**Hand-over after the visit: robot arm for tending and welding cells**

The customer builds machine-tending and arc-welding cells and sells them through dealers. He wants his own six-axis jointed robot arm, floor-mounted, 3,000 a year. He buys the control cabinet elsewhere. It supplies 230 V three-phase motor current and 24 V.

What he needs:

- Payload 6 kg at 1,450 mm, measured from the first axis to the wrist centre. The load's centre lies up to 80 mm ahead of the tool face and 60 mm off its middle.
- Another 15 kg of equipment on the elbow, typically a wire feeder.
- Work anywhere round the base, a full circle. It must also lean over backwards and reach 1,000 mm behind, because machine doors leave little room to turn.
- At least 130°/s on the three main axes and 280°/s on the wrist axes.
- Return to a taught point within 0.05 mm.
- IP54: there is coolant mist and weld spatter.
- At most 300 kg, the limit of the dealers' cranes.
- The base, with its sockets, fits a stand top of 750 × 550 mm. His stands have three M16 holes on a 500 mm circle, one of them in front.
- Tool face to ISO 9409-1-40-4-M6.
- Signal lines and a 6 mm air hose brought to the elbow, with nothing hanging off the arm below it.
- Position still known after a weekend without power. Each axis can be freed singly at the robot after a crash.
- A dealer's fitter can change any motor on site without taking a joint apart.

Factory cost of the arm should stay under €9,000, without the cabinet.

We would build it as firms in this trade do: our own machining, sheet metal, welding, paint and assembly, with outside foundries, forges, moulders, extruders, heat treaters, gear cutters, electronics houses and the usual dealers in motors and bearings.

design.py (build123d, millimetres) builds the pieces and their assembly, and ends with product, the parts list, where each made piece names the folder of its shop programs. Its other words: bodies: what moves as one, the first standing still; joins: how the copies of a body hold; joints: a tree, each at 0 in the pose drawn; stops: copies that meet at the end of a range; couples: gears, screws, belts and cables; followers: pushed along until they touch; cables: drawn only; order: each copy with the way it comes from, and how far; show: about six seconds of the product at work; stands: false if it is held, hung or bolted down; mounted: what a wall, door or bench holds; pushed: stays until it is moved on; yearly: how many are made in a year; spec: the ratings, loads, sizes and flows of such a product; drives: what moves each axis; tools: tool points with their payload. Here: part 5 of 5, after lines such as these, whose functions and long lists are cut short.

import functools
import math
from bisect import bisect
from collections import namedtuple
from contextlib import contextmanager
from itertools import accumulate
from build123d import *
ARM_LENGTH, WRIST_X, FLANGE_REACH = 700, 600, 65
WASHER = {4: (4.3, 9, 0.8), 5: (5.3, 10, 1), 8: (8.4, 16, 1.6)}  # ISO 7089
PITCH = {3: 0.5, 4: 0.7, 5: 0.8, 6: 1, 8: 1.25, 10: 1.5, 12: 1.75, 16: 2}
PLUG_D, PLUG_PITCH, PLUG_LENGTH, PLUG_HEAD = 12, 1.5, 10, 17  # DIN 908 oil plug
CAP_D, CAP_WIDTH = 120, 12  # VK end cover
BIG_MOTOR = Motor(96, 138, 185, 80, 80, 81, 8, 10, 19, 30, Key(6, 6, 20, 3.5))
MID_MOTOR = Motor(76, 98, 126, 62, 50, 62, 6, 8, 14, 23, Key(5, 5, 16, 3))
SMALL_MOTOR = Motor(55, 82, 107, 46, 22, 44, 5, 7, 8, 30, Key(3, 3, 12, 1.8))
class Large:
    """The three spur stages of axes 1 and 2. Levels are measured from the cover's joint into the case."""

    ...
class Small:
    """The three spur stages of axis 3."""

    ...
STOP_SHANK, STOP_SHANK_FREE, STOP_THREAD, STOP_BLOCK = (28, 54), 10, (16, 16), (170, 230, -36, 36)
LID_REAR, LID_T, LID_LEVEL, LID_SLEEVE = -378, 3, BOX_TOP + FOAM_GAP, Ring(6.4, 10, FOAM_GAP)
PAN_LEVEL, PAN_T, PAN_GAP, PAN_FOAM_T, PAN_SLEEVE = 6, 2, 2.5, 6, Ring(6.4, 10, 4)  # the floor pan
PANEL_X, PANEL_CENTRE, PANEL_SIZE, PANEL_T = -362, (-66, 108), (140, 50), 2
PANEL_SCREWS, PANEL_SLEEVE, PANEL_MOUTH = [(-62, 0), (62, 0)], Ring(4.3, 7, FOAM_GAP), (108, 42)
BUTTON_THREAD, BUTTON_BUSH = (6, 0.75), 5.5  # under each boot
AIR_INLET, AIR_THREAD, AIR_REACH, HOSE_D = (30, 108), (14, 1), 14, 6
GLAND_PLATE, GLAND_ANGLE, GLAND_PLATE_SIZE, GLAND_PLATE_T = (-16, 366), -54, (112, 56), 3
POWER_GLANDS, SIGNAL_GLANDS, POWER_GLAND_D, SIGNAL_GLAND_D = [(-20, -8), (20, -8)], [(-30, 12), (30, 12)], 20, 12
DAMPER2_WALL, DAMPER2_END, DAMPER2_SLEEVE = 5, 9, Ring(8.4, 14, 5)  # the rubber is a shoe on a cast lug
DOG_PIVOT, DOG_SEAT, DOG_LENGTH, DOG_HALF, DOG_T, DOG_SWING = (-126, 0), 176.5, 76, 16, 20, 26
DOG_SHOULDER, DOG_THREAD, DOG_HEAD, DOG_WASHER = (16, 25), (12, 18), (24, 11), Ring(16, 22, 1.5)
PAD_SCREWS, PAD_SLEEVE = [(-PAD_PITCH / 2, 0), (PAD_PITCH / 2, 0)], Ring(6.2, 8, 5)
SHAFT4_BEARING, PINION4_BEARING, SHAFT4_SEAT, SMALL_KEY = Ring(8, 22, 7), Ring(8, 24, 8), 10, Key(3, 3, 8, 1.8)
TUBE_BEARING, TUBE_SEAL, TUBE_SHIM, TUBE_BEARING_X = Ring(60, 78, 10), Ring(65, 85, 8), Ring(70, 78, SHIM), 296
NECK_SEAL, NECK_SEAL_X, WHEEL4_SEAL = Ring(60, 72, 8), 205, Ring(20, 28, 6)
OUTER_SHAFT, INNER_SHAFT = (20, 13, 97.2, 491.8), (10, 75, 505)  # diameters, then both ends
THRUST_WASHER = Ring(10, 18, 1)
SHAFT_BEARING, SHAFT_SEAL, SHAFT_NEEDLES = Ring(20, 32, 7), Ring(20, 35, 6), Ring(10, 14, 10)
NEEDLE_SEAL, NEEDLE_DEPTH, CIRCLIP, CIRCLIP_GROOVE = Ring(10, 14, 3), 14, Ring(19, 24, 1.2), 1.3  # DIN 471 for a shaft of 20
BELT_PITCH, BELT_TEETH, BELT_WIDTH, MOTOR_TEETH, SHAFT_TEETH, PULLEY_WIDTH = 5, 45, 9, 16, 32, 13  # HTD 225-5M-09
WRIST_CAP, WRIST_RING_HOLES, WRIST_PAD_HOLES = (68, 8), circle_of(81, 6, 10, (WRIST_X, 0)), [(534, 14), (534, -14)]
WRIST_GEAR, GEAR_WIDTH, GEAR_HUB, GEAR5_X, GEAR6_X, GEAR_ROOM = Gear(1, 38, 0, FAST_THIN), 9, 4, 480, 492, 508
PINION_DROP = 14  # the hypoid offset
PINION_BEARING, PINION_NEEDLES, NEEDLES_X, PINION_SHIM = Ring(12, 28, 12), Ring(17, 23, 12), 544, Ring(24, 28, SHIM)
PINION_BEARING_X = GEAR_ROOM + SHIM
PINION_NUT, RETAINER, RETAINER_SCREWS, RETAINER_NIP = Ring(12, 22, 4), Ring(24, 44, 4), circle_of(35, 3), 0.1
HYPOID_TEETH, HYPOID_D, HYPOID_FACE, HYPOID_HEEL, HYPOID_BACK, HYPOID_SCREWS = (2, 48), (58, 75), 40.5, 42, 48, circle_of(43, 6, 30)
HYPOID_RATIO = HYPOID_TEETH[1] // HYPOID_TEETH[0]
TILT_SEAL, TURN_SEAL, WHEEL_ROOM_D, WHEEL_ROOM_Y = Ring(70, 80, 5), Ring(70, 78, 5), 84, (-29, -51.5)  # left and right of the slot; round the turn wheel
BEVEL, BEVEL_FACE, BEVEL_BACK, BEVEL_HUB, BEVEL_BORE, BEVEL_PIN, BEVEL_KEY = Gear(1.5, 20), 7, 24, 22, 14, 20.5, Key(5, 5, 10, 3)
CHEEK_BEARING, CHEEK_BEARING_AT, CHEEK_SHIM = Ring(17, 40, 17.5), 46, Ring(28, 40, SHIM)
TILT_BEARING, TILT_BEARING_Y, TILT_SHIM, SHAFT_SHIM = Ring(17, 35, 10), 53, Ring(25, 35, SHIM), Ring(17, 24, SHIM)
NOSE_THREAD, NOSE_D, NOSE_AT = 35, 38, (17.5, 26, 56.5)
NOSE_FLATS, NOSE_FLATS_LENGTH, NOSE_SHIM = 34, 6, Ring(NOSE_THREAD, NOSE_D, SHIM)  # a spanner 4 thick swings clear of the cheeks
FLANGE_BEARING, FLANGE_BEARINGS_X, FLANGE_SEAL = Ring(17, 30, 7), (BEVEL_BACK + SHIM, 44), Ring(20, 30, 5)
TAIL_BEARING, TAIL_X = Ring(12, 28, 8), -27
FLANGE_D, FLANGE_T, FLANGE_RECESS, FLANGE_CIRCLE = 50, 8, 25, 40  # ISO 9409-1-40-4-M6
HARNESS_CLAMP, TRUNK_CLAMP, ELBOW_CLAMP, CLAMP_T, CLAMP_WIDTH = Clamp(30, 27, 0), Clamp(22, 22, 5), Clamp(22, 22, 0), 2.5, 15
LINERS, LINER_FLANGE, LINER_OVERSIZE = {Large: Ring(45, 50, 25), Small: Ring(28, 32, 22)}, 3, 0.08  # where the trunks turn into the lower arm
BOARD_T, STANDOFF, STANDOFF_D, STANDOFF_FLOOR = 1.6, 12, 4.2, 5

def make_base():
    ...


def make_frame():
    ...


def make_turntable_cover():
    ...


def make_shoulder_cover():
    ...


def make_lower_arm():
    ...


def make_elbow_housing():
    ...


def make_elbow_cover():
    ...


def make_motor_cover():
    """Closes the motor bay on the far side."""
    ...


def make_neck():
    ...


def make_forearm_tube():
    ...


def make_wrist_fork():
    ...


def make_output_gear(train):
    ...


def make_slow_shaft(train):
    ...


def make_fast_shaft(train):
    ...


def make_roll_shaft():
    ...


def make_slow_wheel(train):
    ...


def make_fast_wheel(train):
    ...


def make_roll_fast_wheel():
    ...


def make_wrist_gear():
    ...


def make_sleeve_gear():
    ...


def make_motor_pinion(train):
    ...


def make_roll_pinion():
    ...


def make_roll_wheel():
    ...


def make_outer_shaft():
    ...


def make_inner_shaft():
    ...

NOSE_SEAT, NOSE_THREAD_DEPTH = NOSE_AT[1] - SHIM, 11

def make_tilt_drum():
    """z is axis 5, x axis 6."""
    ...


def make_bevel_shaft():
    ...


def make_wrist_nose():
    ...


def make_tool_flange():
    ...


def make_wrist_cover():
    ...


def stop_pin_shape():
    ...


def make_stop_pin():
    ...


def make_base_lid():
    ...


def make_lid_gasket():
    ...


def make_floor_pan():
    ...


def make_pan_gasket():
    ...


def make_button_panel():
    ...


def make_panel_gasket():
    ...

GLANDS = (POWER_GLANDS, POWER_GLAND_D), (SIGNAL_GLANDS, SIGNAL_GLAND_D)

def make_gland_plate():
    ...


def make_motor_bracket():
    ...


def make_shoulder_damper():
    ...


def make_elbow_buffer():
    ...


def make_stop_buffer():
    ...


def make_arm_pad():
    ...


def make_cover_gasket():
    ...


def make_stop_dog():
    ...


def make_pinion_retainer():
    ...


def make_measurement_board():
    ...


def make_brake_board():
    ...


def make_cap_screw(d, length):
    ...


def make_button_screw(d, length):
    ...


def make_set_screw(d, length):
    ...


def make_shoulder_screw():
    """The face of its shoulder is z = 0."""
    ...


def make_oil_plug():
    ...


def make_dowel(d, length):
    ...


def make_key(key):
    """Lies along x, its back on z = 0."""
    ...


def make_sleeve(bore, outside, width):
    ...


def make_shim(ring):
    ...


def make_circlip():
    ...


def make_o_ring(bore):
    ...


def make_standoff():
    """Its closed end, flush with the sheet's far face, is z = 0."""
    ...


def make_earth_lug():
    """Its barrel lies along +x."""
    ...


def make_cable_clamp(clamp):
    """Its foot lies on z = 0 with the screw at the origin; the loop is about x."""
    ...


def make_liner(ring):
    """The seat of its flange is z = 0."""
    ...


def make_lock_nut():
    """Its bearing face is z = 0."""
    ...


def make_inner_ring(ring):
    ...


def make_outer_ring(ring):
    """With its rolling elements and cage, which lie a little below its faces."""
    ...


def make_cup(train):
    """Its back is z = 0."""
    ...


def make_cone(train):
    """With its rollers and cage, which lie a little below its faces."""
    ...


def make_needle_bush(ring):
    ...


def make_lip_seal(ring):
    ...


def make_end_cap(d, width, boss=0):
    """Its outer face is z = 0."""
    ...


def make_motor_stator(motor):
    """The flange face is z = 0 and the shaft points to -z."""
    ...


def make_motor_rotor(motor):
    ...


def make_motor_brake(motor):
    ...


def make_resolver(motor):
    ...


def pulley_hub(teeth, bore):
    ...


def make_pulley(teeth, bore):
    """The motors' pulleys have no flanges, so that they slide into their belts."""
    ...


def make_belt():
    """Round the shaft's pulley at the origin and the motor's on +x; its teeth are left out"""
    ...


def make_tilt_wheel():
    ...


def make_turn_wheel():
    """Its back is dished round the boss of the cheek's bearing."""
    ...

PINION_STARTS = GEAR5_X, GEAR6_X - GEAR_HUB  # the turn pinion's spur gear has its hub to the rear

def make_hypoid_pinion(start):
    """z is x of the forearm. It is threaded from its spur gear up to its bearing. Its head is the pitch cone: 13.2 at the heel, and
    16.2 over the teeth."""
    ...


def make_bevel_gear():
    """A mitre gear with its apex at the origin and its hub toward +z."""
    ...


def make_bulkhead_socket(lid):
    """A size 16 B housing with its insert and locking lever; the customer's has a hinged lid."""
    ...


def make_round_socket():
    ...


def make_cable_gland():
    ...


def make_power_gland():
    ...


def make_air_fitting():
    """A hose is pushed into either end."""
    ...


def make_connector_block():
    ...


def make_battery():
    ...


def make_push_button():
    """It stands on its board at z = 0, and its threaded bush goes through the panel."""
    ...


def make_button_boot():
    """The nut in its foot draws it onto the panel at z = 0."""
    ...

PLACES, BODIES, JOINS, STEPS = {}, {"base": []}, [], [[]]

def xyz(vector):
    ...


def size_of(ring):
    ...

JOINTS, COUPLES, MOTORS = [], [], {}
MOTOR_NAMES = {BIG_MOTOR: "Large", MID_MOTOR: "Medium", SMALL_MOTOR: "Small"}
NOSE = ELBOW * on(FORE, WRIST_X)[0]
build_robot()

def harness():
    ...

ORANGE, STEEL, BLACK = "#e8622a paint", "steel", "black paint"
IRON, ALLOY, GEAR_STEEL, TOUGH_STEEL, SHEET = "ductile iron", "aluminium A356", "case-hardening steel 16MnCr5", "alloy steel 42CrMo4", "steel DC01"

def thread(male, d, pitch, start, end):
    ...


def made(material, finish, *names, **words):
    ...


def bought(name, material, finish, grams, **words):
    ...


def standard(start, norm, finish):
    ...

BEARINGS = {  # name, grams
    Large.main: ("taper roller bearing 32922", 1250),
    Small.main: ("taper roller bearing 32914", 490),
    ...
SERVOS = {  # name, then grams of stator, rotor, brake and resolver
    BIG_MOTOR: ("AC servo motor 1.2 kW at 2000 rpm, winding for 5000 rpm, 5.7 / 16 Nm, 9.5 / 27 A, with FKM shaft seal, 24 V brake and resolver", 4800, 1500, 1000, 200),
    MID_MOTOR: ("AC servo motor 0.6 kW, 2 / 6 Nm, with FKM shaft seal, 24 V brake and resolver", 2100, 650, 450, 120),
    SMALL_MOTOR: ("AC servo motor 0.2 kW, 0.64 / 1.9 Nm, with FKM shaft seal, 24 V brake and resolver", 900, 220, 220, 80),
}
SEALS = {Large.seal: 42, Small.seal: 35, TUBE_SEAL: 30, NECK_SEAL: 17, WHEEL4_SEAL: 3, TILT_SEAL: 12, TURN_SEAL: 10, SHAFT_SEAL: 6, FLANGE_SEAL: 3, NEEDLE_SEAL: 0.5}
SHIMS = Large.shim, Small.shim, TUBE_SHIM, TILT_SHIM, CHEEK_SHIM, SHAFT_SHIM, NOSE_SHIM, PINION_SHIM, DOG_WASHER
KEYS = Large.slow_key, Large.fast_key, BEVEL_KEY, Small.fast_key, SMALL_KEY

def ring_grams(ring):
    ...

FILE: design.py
def pieces():
    set_screw = lambda teeth, bore: [thread(False, 4, PITCH[4], *[(0, y / 2, PULLEY_WIDTH + pulley_hub(teeth, bore)[1] - 4) for y in (pulley_hub(teeth, bore)[0], bore)])]
    pulleys = ("Outer pulley", SHAFT_TEETH, OUTER_SHAFT[0], 65), ("Inner pulley", SHAFT_TEETH, INNER_SHAFT[0], 70), ("Motor pulley", MOTOR_TEETH, SMALL_MOTOR.shaft, 22)
    standoff_thread = thread(False, 3, PITCH[3], (0, 0, STANDOFF), (0, 0, STANDOFF_FLOOR))
    tilt_set, turn_set = (f"hypoid reducer set {HYPOID_RATIO}:1, {HYPOID_TEETH[0]} and {HYPOID_TEETH[1]} teeth, module 1.5, offset {PINION_DROP}, lapped, {hand} hand" for hand in ("left", "right"))
    nut_threads = [[thread(True, PINION_NUT.bore, 1, (0, 0, start + GEAR_WIDTH + GEAR_HUB), (0, 0, PINION_BEARING_X))] for start in PINION_STARTS]
    sleeves = ("Damper", DAMPER2_SLEEVE), ("Pad", PAD_SLEEVE), ("Lid", LID_SLEEVE), ("Panel", PANEL_SLEEVE), ("Pan", PAN_SLEEVE)
    panel_face = STANDOFF - PANEL_T
    clamp_name = lambda clamp: f"cushioned cable clamp DIN 3016, {clamp.bore} x {CLAMP_WIDTH}"
    return {
        **made("cast iron", ORANGE, "Base"),
        **made(IRON, ORANGE, "Frame", "Turntable cover", "Shoulder cover", "Lower arm", "Forearm tube"),
        **made(ALLOY, ORANGE, "Elbow housing", "Elbow cover", "Motor cover", "Neck", "Wrist fork"),
        **made(GEAR_STEEL, STEEL, "Large output gear", "Small output gear"),
        **made(TOUGH_STEEL, STEEL, "Bevel shaft"),
        **made(TOUGH_STEEL, "nickel", "Tool flange"),
        **made(GEAR_STEEL, STEEL, *[f"{size} {kind}" for size in ("Large", "Small") for kind in ("slow shaft", "slow wheel", "fast shaft", "fast wheel", "motor pinion")]),
        **made(GEAR_STEEL, STEEL, "Roll wheel", "Roll shaft", "Roll fast wheel", "Roll motor pinion", "Sleeve gear", "Wrist gear"),
        **made("hardened shaft steel", STEEL, "Outer shaft", "Inner shaft"),
        **made("steel C45", "nickel", "Tilt drum", threads=[thread(False, NOSE_THREAD, 1, (NOSE_SEAT, 0, 0), (NOSE_SEAT - NOSE_THREAD_DEPTH, 0, 0))]),
        **made("steel C45", "nickel", "Wrist nose", threads=[thread(True, NOSE_THREAD, 1, (0, 0, NOSE_AT[0]), (0, 0, NOSE_AT[1] - 2))]),
        **made("structural steel S355", ORANGE, "Stop dog"),
        **made("steel C45", ORANGE, "Stop pin", threads=[thread(True, STOP_THREAD[0], PITCH[STOP_THREAD[0]], *[(0, 0, z) for z in stop_pin_shape()[0][0][1:]])]),
        **made("aluminium 6061-T6", ORANGE, "Wrist cover"),
        **made(SHEET, ORANGE, "Base lid"),
        **made(SHEET, ORANGE, "Gland plate", threads=[thread(False, d, 1.5, (*p, GLAND_PLATE_T), (*p, 0)) for points, d in GLANDS for p in points]),
        **made(SHEET, BLACK, "Button panel"),
        **made(SHEET, "zinc steel", "Floor pan"),
        **made("mild steel S235", "zinc steel", "Motor bracket"),
        **made("structural steel S355", STEEL, "Pinion retainer"),
        **made("rubber NBR", "#6b5a2a plastic", "Shoulder damper", "Elbow buffer", "Stop buffer"),
        **made("rubber NBR", "black rubber", "Arm pad", "Cover gasket"),
        **made("FR4", "green", "Measurement board", "Brake board"),
        **made("foam", "black rubber", "Lid gasket", "Panel gasket", "Pan gasket"),
        **{f"{MOTOR_NAMES[motor]} motor {part}": bought(name, STEEL, ORANGE if part == "stator" else STEEL, mass) for motor, (name, *masses) in SERVOS.items() for part, mass in zip(("stator", "rotor", "brake", "resolver"), masses)},
        **{f"{side} ring {size_of(ring)}": bought(name, "bearing steel 100Cr6", STEEL, round(grams * (0.65 if (side == "Inner") == ("taper" in name) else 0.35))) for ring, (name, grams) in BEARINGS.items() for side in ("Outer", "Inner")},  # the ring with the rollers is the heavier
        **{f"Needle bush {size_of(ring)}": bought(f"drawn cup needle roller bearing HK {ring.bore}{ring.width}", "bearing steel 100Cr6", STEEL, grams) for ring, grams in ((SHAFT_NEEDLES, 5), (PINION_NEEDLES, 12))},
        **{f"Lip seal {size_of(ring)}": bought(f"radial shaft seal DIN 3760 {size_of(ring)} FKM", "rubber FKM", "black rubber", grams) for ring, grams in SEALS.items()},
        **{f"Shim {size_of(ring)}": bought(f"shim ring {size_of(ring)}", STEEL, STEEL, ring_grams(ring)) for ring in SHIMS},
        **{f"{name} sleeve": bought(f"spacer sleeve {size_of(ring)}", STEEL, "zinc steel", ring_grams(ring)) for name, ring in sleeves},
        **{f"Key {size_of(key[:3])}": bought(f"parallel key DIN 6885 A {size_of(key[:3])}", "steel C45", STEEL, round(math.prod(key[:3]) * 0.007, 1)) for key in KEYS},
        **{name: bought(f"timing pulley HTD {teeth}-5M-09, bore {bore} with keyway", "aluminium 6061-T6", "aluminium", grams, threads=set_screw(teeth, bore)) for name, teeth, bore, grams in pulleys},
        "Belt": bought(f"timing belt HTD {BELT_TEETH * BELT_PITCH}-5M-09", "rubber CR", "black rubber", 8),
        "Tilt wheel": bought(tilt_set, GEAR_STEEL, STEEL, 260),
        "Tilt pinion": bought(tilt_set, GEAR_STEEL, STEEL, 115, threads=nut_threads[0]),
        "Turn wheel": bought(turn_set, GEAR_STEEL, STEEL, 260),
        "Turn pinion": bought(turn_set, GEAR_STEEL, STEEL, 110, threads=nut_threads[1]),
        "Mitre gear": bought(f"mitre gear, module {BEVEL.module}, {BEVEL.count} teeth, hardened, bore {BEVEL_BORE}", GEAR_STEEL, STEEL, 32),
        "End cap": bought(f"end cover VK {CAP_D}x{CAP_WIDTH}, NBR on a steel insert", "rubber NBR", ORANGE, 130),
        "Wrist cap": bought(f"end cover VK {size_of(WRIST_CAP)}, NBR on a steel insert", "rubber NBR", ORANGE, 35),
        "Thrust washer": bought(f"self-lubricating thrust washer {size_of(THRUST_WASHER)}, acetal with PTFE", "acetal (POM)", "white plastic", 0.3),
        "Circlip": bought("circlip DIN 471 20x1.2", "spring steel", "blackened steel", 1.3),
        "Lock nut": bought("lock nut DIN 981 KM1, M12x1", STEEL, STEEL, 6, threads=[thread(False, PINION_NUT.bore, 1, (0, 0, 0), (0, 0, PINION_NUT.width))]),
        "Shoulder screw": bought(f"shoulder screw ISO 7379 {size_of(DOG_SHOULDER)}, M{DOG_THREAD[0]}", STEEL, "blackened steel", 90, threads=[thread(True, DOG_THREAD[0], PITCH[DOG_THREAD[0]], (0, 0, 0), (0, 0, -DOG_THREAD[1]))]),
        **{name: bought("blind self-clinching standoff M3x12", STEEL, finish, 1, threads=[standoff_thread]) for name, finish in (("Lid standoff", ORANGE), ("Panel standoff", BLACK))},
        "Earth lug": bought("ring terminal DIN 46234 6-2.5 of the protective earth wire", "copper", "tin", 1.5),
        "Harness clamp": bought(clamp_name(HARNESS_CLAMP), STEEL, "zinc steel", 18),
        "Elbow clamp": bought(clamp_name(ELBOW_CLAMP), STEEL, "zinc steel", 15),
        "Trunk clamp": bought(f"{clamp_name(TRUNK_CLAMP)}, with captive M6 nut", STEEL, "zinc steel", 18, threads=[thread(False, 6, PITCH[6], (0, 0, 0), (0, 0, CLAMP_T + TRUNK_CLAMP.nut))]),
        **{f"{train.name} liner": bought(f"flanged plastic bush {size_of(LINERS[train])}", "acetal (POM)", "white plastic", grams) for train, grams in ((Large, 15), (Small, 8))},
        "Oil plug": bought("screw plug DIN 908 M12x1.5 with its sealing ring", STEEL, ORANGE, 11, threads=[thread(True, PLUG_D, PLUG_PITCH, (0, 0, 0), (0, 0, -PLUG_LENGTH))]),
        "Power socket": bought("heavy-duty connector, bulkhead housing 16 B with flange gasket, 40 contacts and earth, 500 V 16 A", "aluminium A380", "grey paint", 260),
        "Customer socket": bought("heavy-duty connector, bulkhead housing 16 B with flange gasket, lid and 40 contacts, 250 V 10 A", "aluminium A380", ORANGE, 320),
        "Round socket": bought("circular connector M23, 12 contacts, M20 panel thread with O-ring", "brass C360", "nickel", 45, threads=[thread(True, 20, 1.5, (0, 0, 0), (0, 0, -12))]),
        "Connector block": bought("modular connector block, 500 V 10 A, with power, screened signal and pneumatic inserts", "PA6-GF30", "grey plastic", 140),
        "Battery": bought("lithium battery pack 10.8 V 2.1 Ah with protection", "PVC", "blue plastic", 60),
        "Push button": bought("sealed push button IP67, momentary, 28 V 2 A, with M6x0.75 bush", "PA6", "black plastic", 3, threads=[thread(True, *BUTTON_THREAD, (0, 0, panel_face), (0, 0, panel_face + BUTTON_BUSH))]),
        "Button boot": bought("sealing boot for push buttons, with M6x0.75 nut", "silicone", "white plastic", 1, threads=[thread(False, *BUTTON_THREAD, (0, 0, 0), (0, 0, BUTTON_BUSH - PANEL_T + 0.2))]),
        "Air fitting": bought(f"push-in bulkhead union for {HOSE_D} mm hose, M14x1, 10 bar", "brass C360", "#2a6fd0 plastic", 22, threads=[thread(True, *AIR_THREAD, (0, 0, 0), (0, 0, -AIR_REACH))]),
        "Power gland": bought("cable gland M20x1.5 for leads of 7 to 13", "PA6", ORANGE, 11, threads=[thread(True, POWER_GLAND_D, 1.5, (0, 0, 0), (0, 0, -8))]),
        "Cable gland": {"bought": "GLAND M12", "finish": ORANGE},
        **standard("Cap screw", "ISO4762", "blackened steel"),
        **standard(("Cap screw M8x25", "Cap screw M6x25", "Cap screw M6x20", "Cap screw M4x12"), "ISO4762", ORANGE),
        **standard("Button screw", "ISO7380", "blackened steel"),
        **standard(("Button screw M6x12", "Button screw M4x10", "Button screw M4x12"), "ISO7380", ORANGE),
        **standard("Set screw", "ISO4026", "blackened steel"),
        **standard("Dowel", "ISO2338", STEEL),
        **standard("Washer", "ISO7089", "zinc steel"),
        **{name: {**words, "material": "rubber FKM"} for name, words in standard("O-ring", "ORING", "black rubber").items()},
    }


def drive(number, rated, peak, speed, **words):
    return {"joint": f"axis {number}", "by": MOTORS[number][0][:2], "rated": rated, "peak": peak, "speed": speed, "brake": True, **words}


def moves(seconds, *angles):
    return {"move": {f"axis {number}": angle for number, angle in enumerate(angles, 1)}, "seconds": seconds}


if __name__ == "__main__":
    assembly = Compound(children=[
        *[place * make_base() for place in PLACES["Base"]],  # Base
        *[place * make_frame() for place in PLACES["Frame"]],  # Frame
        *[place * make_turntable_cover() for place in PLACES["Turntable cover"]],  # Turntable cover
        *[place * make_shoulder_cover() for place in PLACES["Shoulder cover"]],  # Shoulder cover
        *[place * make_lower_arm() for place in PLACES["Lower arm"]],  # Lower arm
        *[place * make_forearm_tube() for place in PLACES["Forearm tube"]],  # Forearm tube
        *[place * make_elbow_housing() for place in PLACES["Elbow housing"]],  # Elbow housing
        *[place * make_elbow_cover() for place in PLACES["Elbow cover"]],  # Elbow cover
        *[place * make_motor_cover() for place in PLACES["Motor cover"]],  # Motor cover
        *[place * make_neck() for place in PLACES["Neck"]],  # Neck
        *[place * make_wrist_fork() for place in PLACES["Wrist fork"]],  # Wrist fork
        *[place * make_output_gear(Large) for place in PLACES["Large output gear"]],  # Large output gear
        *[place * make_output_gear(Small) for place in PLACES["Small output gear"]],  # Small output gear
        *[place * make_bevel_shaft() for place in PLACES["Bevel shaft"]],  # Bevel shaft
        *[place * make_tool_flange() for place in PLACES["Tool flange"]],  # Tool flange
        *[place * make_slow_shaft(Large) for place in PLACES["Large slow shaft"]],  # Large slow shaft
        *[place * make_slow_wheel(Large) for place in PLACES["Large slow wheel"]],  # Large slow wheel
        *[place * make_fast_shaft(Large) for place in PLACES["Large fast shaft"]],  # Large fast shaft
        *[place * make_fast_wheel(Large) for place in PLACES["Large fast wheel"]],  # Large fast wheel
        *[place * make_motor_pinion(Large) for place in PLACES["Large motor pinion"]],  # Large motor pinion
        *[place * make_slow_shaft(Small) for place in PLACES["Small slow shaft"]],  # Small slow shaft
        *[place * make_slow_wheel(Small) for place in PLACES["Small slow wheel"]],  # Small slow wheel
        *[place * make_fast_shaft(Small) for place in PLACES["Small fast shaft"]],  # Small fast shaft
        *[place * make_fast_wheel(Small) for place in PLACES["Small fast wheel"]],  # Small fast wheel
        *[place * make_motor_pinion(Small) for place in PLACES["Small motor pinion"]],  # Small motor pinion
        *[place * make_roll_wheel() for place in PLACES["Roll wheel"]],  # Roll wheel
        *[place * make_roll_shaft() for place in PLACES["Roll shaft"]],  # Roll shaft
        *[place * make_roll_fast_wheel() for place in PLACES["Roll fast wheel"]],  # Roll fast wheel
        *[place * make_roll_pinion() for place in PLACES["Roll motor pinion"]],  # Roll motor pinion
        *[place * make_sleeve_gear() for place in PLACES["Sleeve gear"]],  # Sleeve gear
        *[place * make_wrist_gear() for place in PLACES["Wrist gear"]],  # Wrist gear
        *[place * make_outer_shaft() for place in PLACES["Outer shaft"]],  # Outer shaft
        *[place * make_inner_shaft() for place in PLACES["Inner shaft"]],  # Inner shaft
        *[place * make_tilt_drum() for place in PLACES["Tilt drum"]],  # Tilt drum
        *[place * make_wrist_nose() for place in PLACES["Wrist nose"]],  # Wrist nose
        *[place * make_stop_dog() for place in PLACES["Stop dog"]],  # Stop dog
        *[place * make_stop_pin() for place in PLACES["Stop pin"]],  # Stop pin
        *[place * make_wrist_cover() for place in PLACES["Wrist cover"]],  # Wrist cover
        *[place * make_pinion_retainer() for place in PLACES["Pinion retainer"]],  # Pinion retainer
        *[place * make_base_lid() for place in PLACES["Base lid"]],  # Base lid
        *[place * make_gland_plate() for place in PLACES["Gland plate"]],  # Gland plate
        *[place * make_button_panel() for place in PLACES["Button panel"]],  # Button panel
        *[place * make_floor_pan() for place in PLACES["Floor pan"]],  # Floor pan
        *[place * make_motor_bracket() for place in PLACES["Motor bracket"]],  # Motor bracket
        *[place * make_shoulder_damper() for place in PLACES["Shoulder damper"]],  # Shoulder damper
        *[place * make_elbow_buffer() for place in PLACES["Elbow buffer"]],  # Elbow buffer
        *[place * make_stop_buffer() for place in PLACES["Stop buffer"]],  # Stop buffer
        *[place * make_arm_pad() for place in PLACES["Arm pad"]],  # Arm pad
        *[place * make_cover_gasket() for place in PLACES["Cover gasket"]],  # Cover gasket
        *[place * make_measurement_board() for place in PLACES["Measurement board"]],  # Measurement board
        *[place * make_brake_board() for place in PLACES["Brake board"]],  # Brake board
        *[place * make_lid_gasket() for place in PLACES["Lid gasket"]],  # Lid gasket
        *[place * make_panel_gasket() for place in PLACES["Panel gasket"]],  # Panel gasket
        *[place * make_pan_gasket() for place in PLACES["Pan gasket"]],  # Pan gasket
        *[place * make_motor_stator(BIG_MOTOR) for place in PLACES["Large motor stator"]],  # Large motor stator
        *[place * make_motor_rotor(BIG_MOTOR) for place in PLACES["Large motor rotor"]],  # Large motor rotor
        *[place * make_motor_brake(BIG_MOTOR) for place in PLACES["Large motor brake"]],  # Large motor brake
        *[place * make_resolver(BIG_MOTOR) for place in PLACES["Large motor resolver"]],  # Large motor resolver
        *[place * make_motor_stator(MID_MOTOR) for place in PLACES["Medium motor stator"]],  # Medium motor stator
        *[place * make_motor_rotor(MID_MOTOR) for place in PLACES["Medium motor rotor"]],  # Medium motor rotor
        *[place * make_motor_brake(MID_MOTOR) for place in PLACES["Medium motor brake"]],  # Medium motor brake
        *[place * make_resolver(MID_MOTOR) for place in PLACES["Medium motor resolver"]],  # Medium motor resolver
        *[place * make_motor_stator(SMALL_MOTOR) for place in PLACES["Small motor stator"]],  # Small motor stator
        *[place * make_motor_rotor(SMALL_MOTOR) for place in PLACES["Small motor rotor"]],  # Small motor rotor
        *[place * make_motor_brake(SMALL_MOTOR) for place in PLACES["Small motor brake"]],  # Small motor brake
        *[place * make_resolver(SMALL_MOTOR) for place in PLACES["Small motor resolver"]],  # Small motor resolver
        *[place * make_cup(Large) for place in PLACES["Outer ring 110x150x25"]],  # Outer ring 110x150x25
        *[place * make_cone(Large) for place in PLACES["Inner ring 110x150x25"]],  # Inner ring 110x150x25
        *[place * make_cup(Small) for place in PLACES["Outer ring 70x100x20"]],  # Outer ring 70x100x20
        *[place * make_cone(Small) for place in PLACES["Inner ring 70x100x20"]],  # Inner ring 70x100x20
        *[place * make_outer_ring(TUBE_BEARING) for place in PLACES["Outer ring 60x78x10"]],  # Outer ring 60x78x10
        *[place * make_inner_ring(TUBE_BEARING) for place in PLACES["Inner ring 60x78x10"]],  # Inner ring 60x78x10
        *[place * make_outer_ring(Large.slow_bearing) for place in PLACES["Outer ring 20x47x14"]],  # Outer ring 20x47x14
        *[place * make_inner_ring(Large.slow_bearing) for place in PLACES["Inner ring 20x47x14"]],  # Inner ring 20x47x14
        *[place * make_outer_ring(Large.fast_bearing) for place in PLACES["Outer ring 15x35x11"]],  # Outer ring 15x35x11
        *[place * make_inner_ring(Large.fast_bearing) for place in PLACES["Inner ring 15x35x11"]],  # Inner ring 15x35x11
        *[place * make_outer_ring(Large.motor_bearing) for place in PLACES["Outer ring 30x55x9"]],  # Outer ring 30x55x9
        *[place * make_inner_ring(Large.motor_bearing) for place in PLACES["Inner ring 30x55x9"]],  # Inner ring 30x55x9
        *[place * make_outer_ring(Small.motor_bearing) for place in PLACES["Outer ring 17x35x8"]],  # Outer ring 17x35x8
        *[place * make_inner_ring(Small.motor_bearing) for place in PLACES["Inner ring 17x35x8"]],  # Inner ring 17x35x8
        *[place * make_outer_ring(PINION_BEARING) for place in PLACES["Outer ring 12x28x12"]],  # Outer ring 12x28x12
        *[place * make_inner_ring(PINION_BEARING) for place in PLACES["Inner ring 12x28x12"]],  # Inner ring 12x28x12
        *[place * make_outer_ring(Small.fast_bearing) for place in PLACES["Outer ring 10x30x9"]],  # Outer ring 10x30x9
        *[place * make_inner_ring(Small.fast_bearing) for place in PLACES["Inner ring 10x30x9"]],  # Inner ring 10x30x9
        *[place * make_outer_ring(SHAFT4_BEARING) for place in PLACES["Outer ring 8x22x7"]],  # Outer ring 8x22x7
        *[place * make_inner_ring(SHAFT4_BEARING) for place in PLACES["Inner ring 8x22x7"]],  # Inner ring 8x22x7
        *[place * make_outer_ring(PINION4_BEARING) for place in PLACES["Outer ring 8x24x8"]],  # Outer ring 8x24x8
        *[place * make_inner_ring(PINION4_BEARING) for place in PLACES["Inner ring 8x24x8"]],  # Inner ring 8x24x8
        *[place * make_outer_ring(SHAFT_BEARING) for place in PLACES["Outer ring 20x32x7"]],  # Outer ring 20x32x7
        *[place * make_inner_ring(SHAFT_BEARING) for place in PLACES["Inner ring 20x32x7"]],  # Inner ring 20x32x7
        *[place * make_outer_ring(CHEEK_BEARING) for place in PLACES["Outer ring 17x40x17.5"]],  # Outer ring 17x40x17.5
        *[place * make_inner_ring(CHEEK_BEARING) for place in PLACES["Inner ring 17x40x17.5"]],  # Inner ring 17x40x17.5
        *[place * make_outer_ring(TILT_BEARING) for place in PLACES["Outer ring 17x35x10"]],  # Outer ring 17x35x10
        *[place * make_inner_ring(TILT_BEARING) for place in PLACES["Inner ring 17x35x10"]],  # Inner ring 17x35x10
        *[place * make_outer_ring(FLANGE_BEARING) for place in PLACES["Outer ring 17x30x7"]],  # Outer ring 17x30x7
        *[place * make_inner_ring(FLANGE_BEARING) for place in PLACES["Inner ring 17x30x7"]],  # Inner ring 17x30x7
        *[place * make_outer_ring(TAIL_BEARING) for place in PLACES["Outer ring 12x28x8"]],  # Outer ring 12x28x8
        *[place * make_inner_ring(TAIL_BEARING) for place in PLACES["Inner ring 12x28x8"]],  # Inner ring 12x28x8
        *[place * make_needle_bush(SHAFT_NEEDLES) for place in PLACES["Needle bush 10x14x10"]],  # Needle bush 10x14x10
        *[place * make_needle_bush(PINION_NEEDLES) for place in PLACES["Needle bush 17x23x12"]],  # Needle bush 17x23x12
        *[place * make_lip_seal(Large.seal) for place in PLACES["Lip seal 105x120x7"]],  # Lip seal 105x120x7
        *[place * make_lip_seal(Small.seal) for place in PLACES["Lip seal 68x90x7"]],  # Lip seal 68x90x7
        *[place * make_lip_seal(TUBE_SEAL) for place in PLACES["Lip seal 65x85x8"]],  # Lip seal 65x85x8
        *[place * make_lip_seal(NECK_SEAL) for place in PLACES["Lip seal 60x72x8"]],  # Lip seal 60x72x8
        *[place * make_lip_seal(WHEEL4_SEAL) for place in PLACES["Lip seal 20x28x6"]],  # Lip seal 20x28x6
        *[place * make_lip_seal(TILT_SEAL) for place in PLACES["Lip seal 70x80x5"]],  # Lip seal 70x80x5
        *[place * make_lip_seal(SHAFT_SEAL) for place in PLACES["Lip seal 20x35x6"]],  # Lip seal 20x35x6
        *[place * make_lip_seal(TURN_SEAL) for place in PLACES["Lip seal 70x78x5"]],  # Lip seal 70x78x5
        *[place * make_lip_seal(FLANGE_SEAL) for place in PLACES["Lip seal 20x30x5"]],  # Lip seal 20x30x5
        *[place * make_lip_seal(NEEDLE_SEAL) for place in PLACES["Lip seal 10x14x3"]],  # Lip seal 10x14x3
        *[place * make_shim(Large.shim) for place in PLACES["Shim 140x150x0.5"]],  # Shim 140x150x0.5
        *[place * make_shim(Small.shim) for place in PLACES["Shim 93x100x0.5"]],  # Shim 93x100x0.5
        *[place * make_shim(TUBE_SHIM) for place in PLACES["Shim 70x78x0.5"]],  # Shim 70x78x0.5
        *[place * make_shim(TILT_SHIM) for place in PLACES["Shim 25x35x0.5"]],  # Shim 25x35x0.5
        *[place * make_shim(CHEEK_SHIM) for place in PLACES["Shim 28x40x0.5"]],  # Shim 28x40x0.5
        *[place * make_shim(SHAFT_SHIM) for place in PLACES["Shim 17x24x0.5"]],  # Shim 17x24x0.5
        *[place * make_shim(NOSE_SHIM) for place in PLACES["Shim 35x38x0.5"]],  # Shim 35x38x0.5
        *[place * make_shim(PINION_SHIM) for place in PLACES["Shim 24x28x0.5"]],  # Shim 24x28x0.5
        *[place * make_shim(DOG_WASHER) for place in PLACES["Shim 16x22x1.5"]],  # Shim 16x22x1.5
        *[place * make_sleeve(*DAMPER2_SLEEVE) for place in PLACES["Damper sleeve"]],  # Damper sleeve
        *[place * make_sleeve(*PAD_SLEEVE) for place in PLACES["Pad sleeve"]],  # Pad sleeve
        *[place * make_sleeve(*LID_SLEEVE) for place in PLACES["Lid sleeve"]],  # Lid sleeve
        *[place * make_sleeve(*PANEL_SLEEVE) for place in PLACES["Panel sleeve"]],  # Panel sleeve
        *[place * make_sleeve(*PAN_SLEEVE) for place in PLACES["Pan sleeve"]],  # Pan sleeve
        *[place * make_key(Large.slow_key) for place in PLACES["Key 8x7x18"]],  # Key 8x7x18
        *[place * make_key(Large.fast_key) for place in PLACES["Key 6x6x14"]],  # Key 6x6x14
        *[place * make_key(BEVEL_KEY) for place in PLACES["Key 5x5x10"]],  # Key 5x5x10
        *[place * make_key(Small.fast_key) for place in PLACES["Key 4x4x8"]],  # Key 4x4x8
        *[place * make_key(SMALL_KEY) for place in PLACES["Key 3x3x8"]],  # Key 3x3x8
        *[place * make_pulley(SHAFT_TEETH, OUTER_SHAFT[0]) for place in PLACES["Outer pulley"]],  # Outer pulley
        *[place * make_pulley(SHAFT_TEETH, INNER_SHAFT[0]) for place in PLACES["Inner pulley"]],  # Inner pulley
        *[place * make_pulley(MOTOR_TEETH, SMALL_MOTOR.shaft) for place in PLACES["Motor pulley"]],  # Motor pulley
        *[place * make_belt() for place in PLACES["Belt"]],  # Belt
        *[place * make_tilt_wheel() for place in PLACES["Tilt wheel"]],  # Tilt wheel
        *[place * make_hypoid_pinion(PINION_STARTS[0]) for place in PLACES["Tilt pinion"]],  # Tilt pinion
        *[place * make_turn_wheel() for place in PLACES["Turn wheel"]],  # Turn wheel
        *[place * make_hypoid_pinion(PINION_STARTS[1]) for place in PLACES["Turn pinion"]],  # Turn pinion
        *[place * make_bevel_gear() for place in PLACES["Mitre gear"]],  # Mitre gear
        *[place * make_end_cap(CAP_D, CAP_WIDTH) for place in PLACES["End cap"]],  # End cap
        *[place * make_end_cap(*WRIST_CAP, 20) for place in PLACES["Wrist cap"]],  # Wrist cap
        *[place * make_shim(THRUST_WASHER) for place in PLACES["Thrust washer"]],  # Thrust washer
        *[place * make_circlip() for place in PLACES["Circlip"]],  # Circlip
        *[place * make_lock_nut() for place in PLACES["Lock nut"]],  # Lock nut
        *[place * make_shoulder_screw() for place in PLACES["Shoulder screw"]],  # Shoulder screw
        *[place * make_standoff() for place in PLACES["Lid standoff"]],  # Lid standoff
        *[place * make_standoff() for place in PLACES["Panel standoff"]],  # Panel standoff
        *[place * make_earth_lug() for place in PLACES["Earth lug"]],  # Earth lug
        *[place * make_cable_clamp(HARNESS_CLAMP) for place in PLACES["Harness clamp"]],  # Harness clamp
        *[place * make_cable_clamp(TRUNK_CLAMP) for place in PLACES["Trunk clamp"]],  # Trunk clamp
        *[place * make_cable_clamp(ELBOW_CLAMP) for place in PLACES["Elbow clamp"]],  # Elbow clamp
        *[place * make_liner(LINERS[Large]) for place in PLACES["Large liner"]],  # Large liner
        *[place * make_liner(LINERS[Small]) for place in PLACES["Small liner"]],  # Small liner
        *[place * make_oil_plug() for place in PLACES["Oil plug"]],  # Oil plug
        *[place * make_bulkhead_socket(False) for place in PLACES["Power socket"]],  # Power socket
        *[place * make_bulkhead_socket(True) for place in PLACES["Customer socket"]],  # Customer socket
        *[place * make_round_socket() for place in PLACES["Round socket"]],  # Round socket
        *[place * make_connector_block() for place in PLACES["Connector block"]],  # Connector block
        *[place * make_battery() for place in PLACES["Battery"]],  # Battery

        *[place * make_push_button() for place in PLACES["Push button"]],  # Push button
        *[place * make_button_boot() for place in PLACES["Button boot"]],  # Button boot
        *[place * make_air_fitting() for place in PLACES["Air fitting"]],  # Air fitting
        *[place * make_power_gland() for place in PLACES["Power gland"]],  # Power gland
        *[place * make_cable_gland() for place in PLACES["Cable gland"]],  # Cable gland
        *[place * make_cap_screw(4, 12) for place in PLACES["Cap screw M4x12"]],  # Cap screw M4x12
        *[place * make_cap_screw(3, 6) for place in PLACES["Cap screw M3x6"]],  # Cap screw M3x6
        *[place * make_cap_screw(8, 25) for place in PLACES["Cap screw M8x25"]],  # Cap screw M8x25
        *[place * make_cap_screw(10, 40) for place in PLACES["Cap screw M10x40"]],  # Cap screw M10x40
        *[place * make_cap_screw(5, 25) for place in PLACES["Cap screw M5x25"]],  # Cap screw M5x25
        *[place * make_cap_screw(6, 25) for place in PLACES["Cap screw M6x25"]],  # Cap screw M6x25
        *[place * make_cap_screw(5, 20) for place in PLACES["Cap screw M5x20"]],  # Cap screw M5x20
        *[place * make_cap_screw(6, 16) for place in PLACES["Cap screw M6x16"]],  # Cap screw M6x16
        *[place * make_cap_screw(6, 20) for place in PLACES["Cap screw M6x20"]],  # Cap screw M6x20
        *[place * make_cap_screw(8, 35) for place in PLACES["Cap screw M8x35"]],  # Cap screw M8x35
        *[place * make_button_screw(6, 10) for place in PLACES["Button screw M6x10"]],  # Button screw M6x10
        *[place * make_button_screw(4, 10) for place in PLACES["Button screw M4x10"]],  # Button screw M4x10
        *[place * make_button_screw(6, 12) for place in PLACES["Button screw M6x12"]],  # Button screw M6x12
        *[place * make_button_screw(6, 16) for place in PLACES["Button screw M6x16"]],  # Button screw M6x16
        *[place * make_button_screw(4, 12) for place in PLACES["Button screw M4x12"]],  # Button screw M4x12
        *[place * make_set_screw(5, 5) for place in PLACES["Set screw M5x5"]],  # Set screw M5x5
        *[place * make_set_screw(4, 5) for place in PLACES["Set screw M4x5"]],  # Set screw M4x5
        *[place * make_dowel(8, 20) for place in PLACES["Dowel 8x20"]],  # Dowel 8x20
        *[place * make_dowel(6, 20) for place in PLACES["Dowel 6x20"]],  # Dowel 6x20
        *[place * make_dowel(4, 12) for place in PLACES["Dowel 4x12"]],  # Dowel 4x12
        *[place * make_dowel(3, 20) for place in PLACES["Dowel 3x20"]],  # Dowel 3x20
        *[place * make_sleeve(*WASHER[8]) for place in PLACES["Washer M8"]],  # Washer M8
        *[place * make_sleeve(*WASHER[4]) for place in PLACES["Washer M4"]],  # Washer M4
        *[place * make_sleeve(*WASHER[5]) for place in PLACES["Washer M5"]],  # Washer M5
        *[place * make_o_ring(80) for place in PLACES["O-ring 80x1.5"]],  # O-ring 80x1.5
        *[place * make_o_ring(50) for place in PLACES["O-ring 50x1.5"]],  # O-ring 50x1.5
    ])

product = {
    "name": "Six-axis industrial robot, 6 kg at 1450 mm",
    "yearly": 3000,
    "pieces": pieces(),
    "bodies": BODIES,
    # Screws, lock nuts, stop pin, air fittings and wrist nose are set with thread-locking sealant, which also closes the holes that run through.
    # The machined joints of gear covers, gland plate, neck, roll wheel, wrist and motor 4 get flange sealant. Neither these films
    # nor the oil is drawn
    "joins": JOINS,
    # The controller allows axis 2 past 120 only while axis 1 is within 95 of the middle, and can free axes 4 and 6 to turn on
    "joints": sorted(JOINTS, key=lambda joint: not joint["name"].startswith("axis")),
    "couples": COUPLES,
    "followers": [{"joint": "stop dog", "between": ["Stop dog-1", "Stop pin-1"], "pushed": True}],
    "stops": [{"joint": "stop dog", "at": way * DOG_SWING, "between": ["Stop dog-1", f"Stop buffer-{k}"]} for k, way in enumerate((-1, 1), 1)],
    "drives": [  # the motor's torque by the ratio, at 85 % for the spur trains and 70 % for the wrist
        drive(1, 740, 2050, 150),  # 3850 and 4100 rpm at motors 1 and 2
        drive(2, 740, 2050, 160),
        drive(3, 180, 500, 170),
        drive(4, 30, 90, 320),
        drive(5, 21, 63, 400, **{"with": "axis 4"}),
        drive(6, 7.5, 20, 460, **{"with": "axis 5"}),  # limited to what the mitre pair bears; its motor turns with axis 4 too
    ],
    "tools": [{"on": "Tool flange-1", "at": xyz((NOSE * Pos(0, 0, FLANGE_REACH)).position), "payload_kg": 6}],
    # The drives, the two motor contactors, the fuses and the two-channel stop circuit that opens them are in the control cabinet.
    # Motor rail: three phases of 230 V from each drive through the power socket. Motors 1 and 2 take 9.5 A, and 27 A for a second or
    #   so, each on its own screened 11 mm lead of 4 x 1.5 mm2 with a brake pair; their back EMF is 150 V at full speed. Motor 3
    #   (8 A peak) and motors 4 to 6 (3 A) share the 12 mm trunk to the connector block, then have 7 mm leads of 4 x 0.5 mm2 and a pair.
    # Earth: from the power socket to its own screw in the base, and by a core of each motor lead to the motors, frame and elbow.
    # Brake rail: 24 V, 3 A, through the power socket to the brake board and on in the motor leads. Coils: 0.75 A on axes 1 and 2,
    #   0.5 A on axis 3, 0.3 A on the rest. The cabinet's brake relay feeds all six through diodes. Each sealed button feeds one
    #   coil alone through its own contact, with no transistor. A 33 V suppressor across each coil lets the brake close in 15 to 30 ms.
    # Signal rail: 24 V, 0.6 A at the peak, and the serial link, through the round socket to the measurement board. It excites the six resolvers
    #   with 7 V rms and reads them differentially, on screened pairs apart from the phases: 1 and 2 by their own 7 mm leads, 3 to 6 by
    #   an 8 mm trunk and 5 mm leads. With the supply off, the 10.8 V battery feeds controller and exciters, which pulse the resolvers
    #   and go on counting turns. If both fail, the counts are reset at the zero marks.
    # Customer lines: 8 mm trunk from the socket on the right wing to the round socket on the motor cover, and a 6 mm air hose from the
    #   base's rear wall to that cover.
    # The leads to the base lid and the motor cover have slack to lift these off. Ties and sleeves aren't drawn
    "cables": harness(),
    "order": STEPS[0],
    "show": [
        moves(1.2, -55, 55, -5, 0, 50, 90),
        moves(0.8, -55, 25, -15, 0, 80, 90),
        moves(1.6, 130, 20, -40, 180, -60, -320),
        moves(1.0, 130, 65, -20, 180, -45, -320),
        moves(1.6, 0, 0, 0, 0, 0, 0),
    ],
    "stands": False,
    "mounted": ["Base-1"],
    "spec": {"grams": 250000, "ip": 54, "loads": [{"on": "Elbow housing-1", "newtons": 150, "way": [0, 0, -1]}], "mates": [["Tool flange-1", f"PCD {FLANGE_CIRCLE}"], ["Base-1", "PCD 500"]]},
}
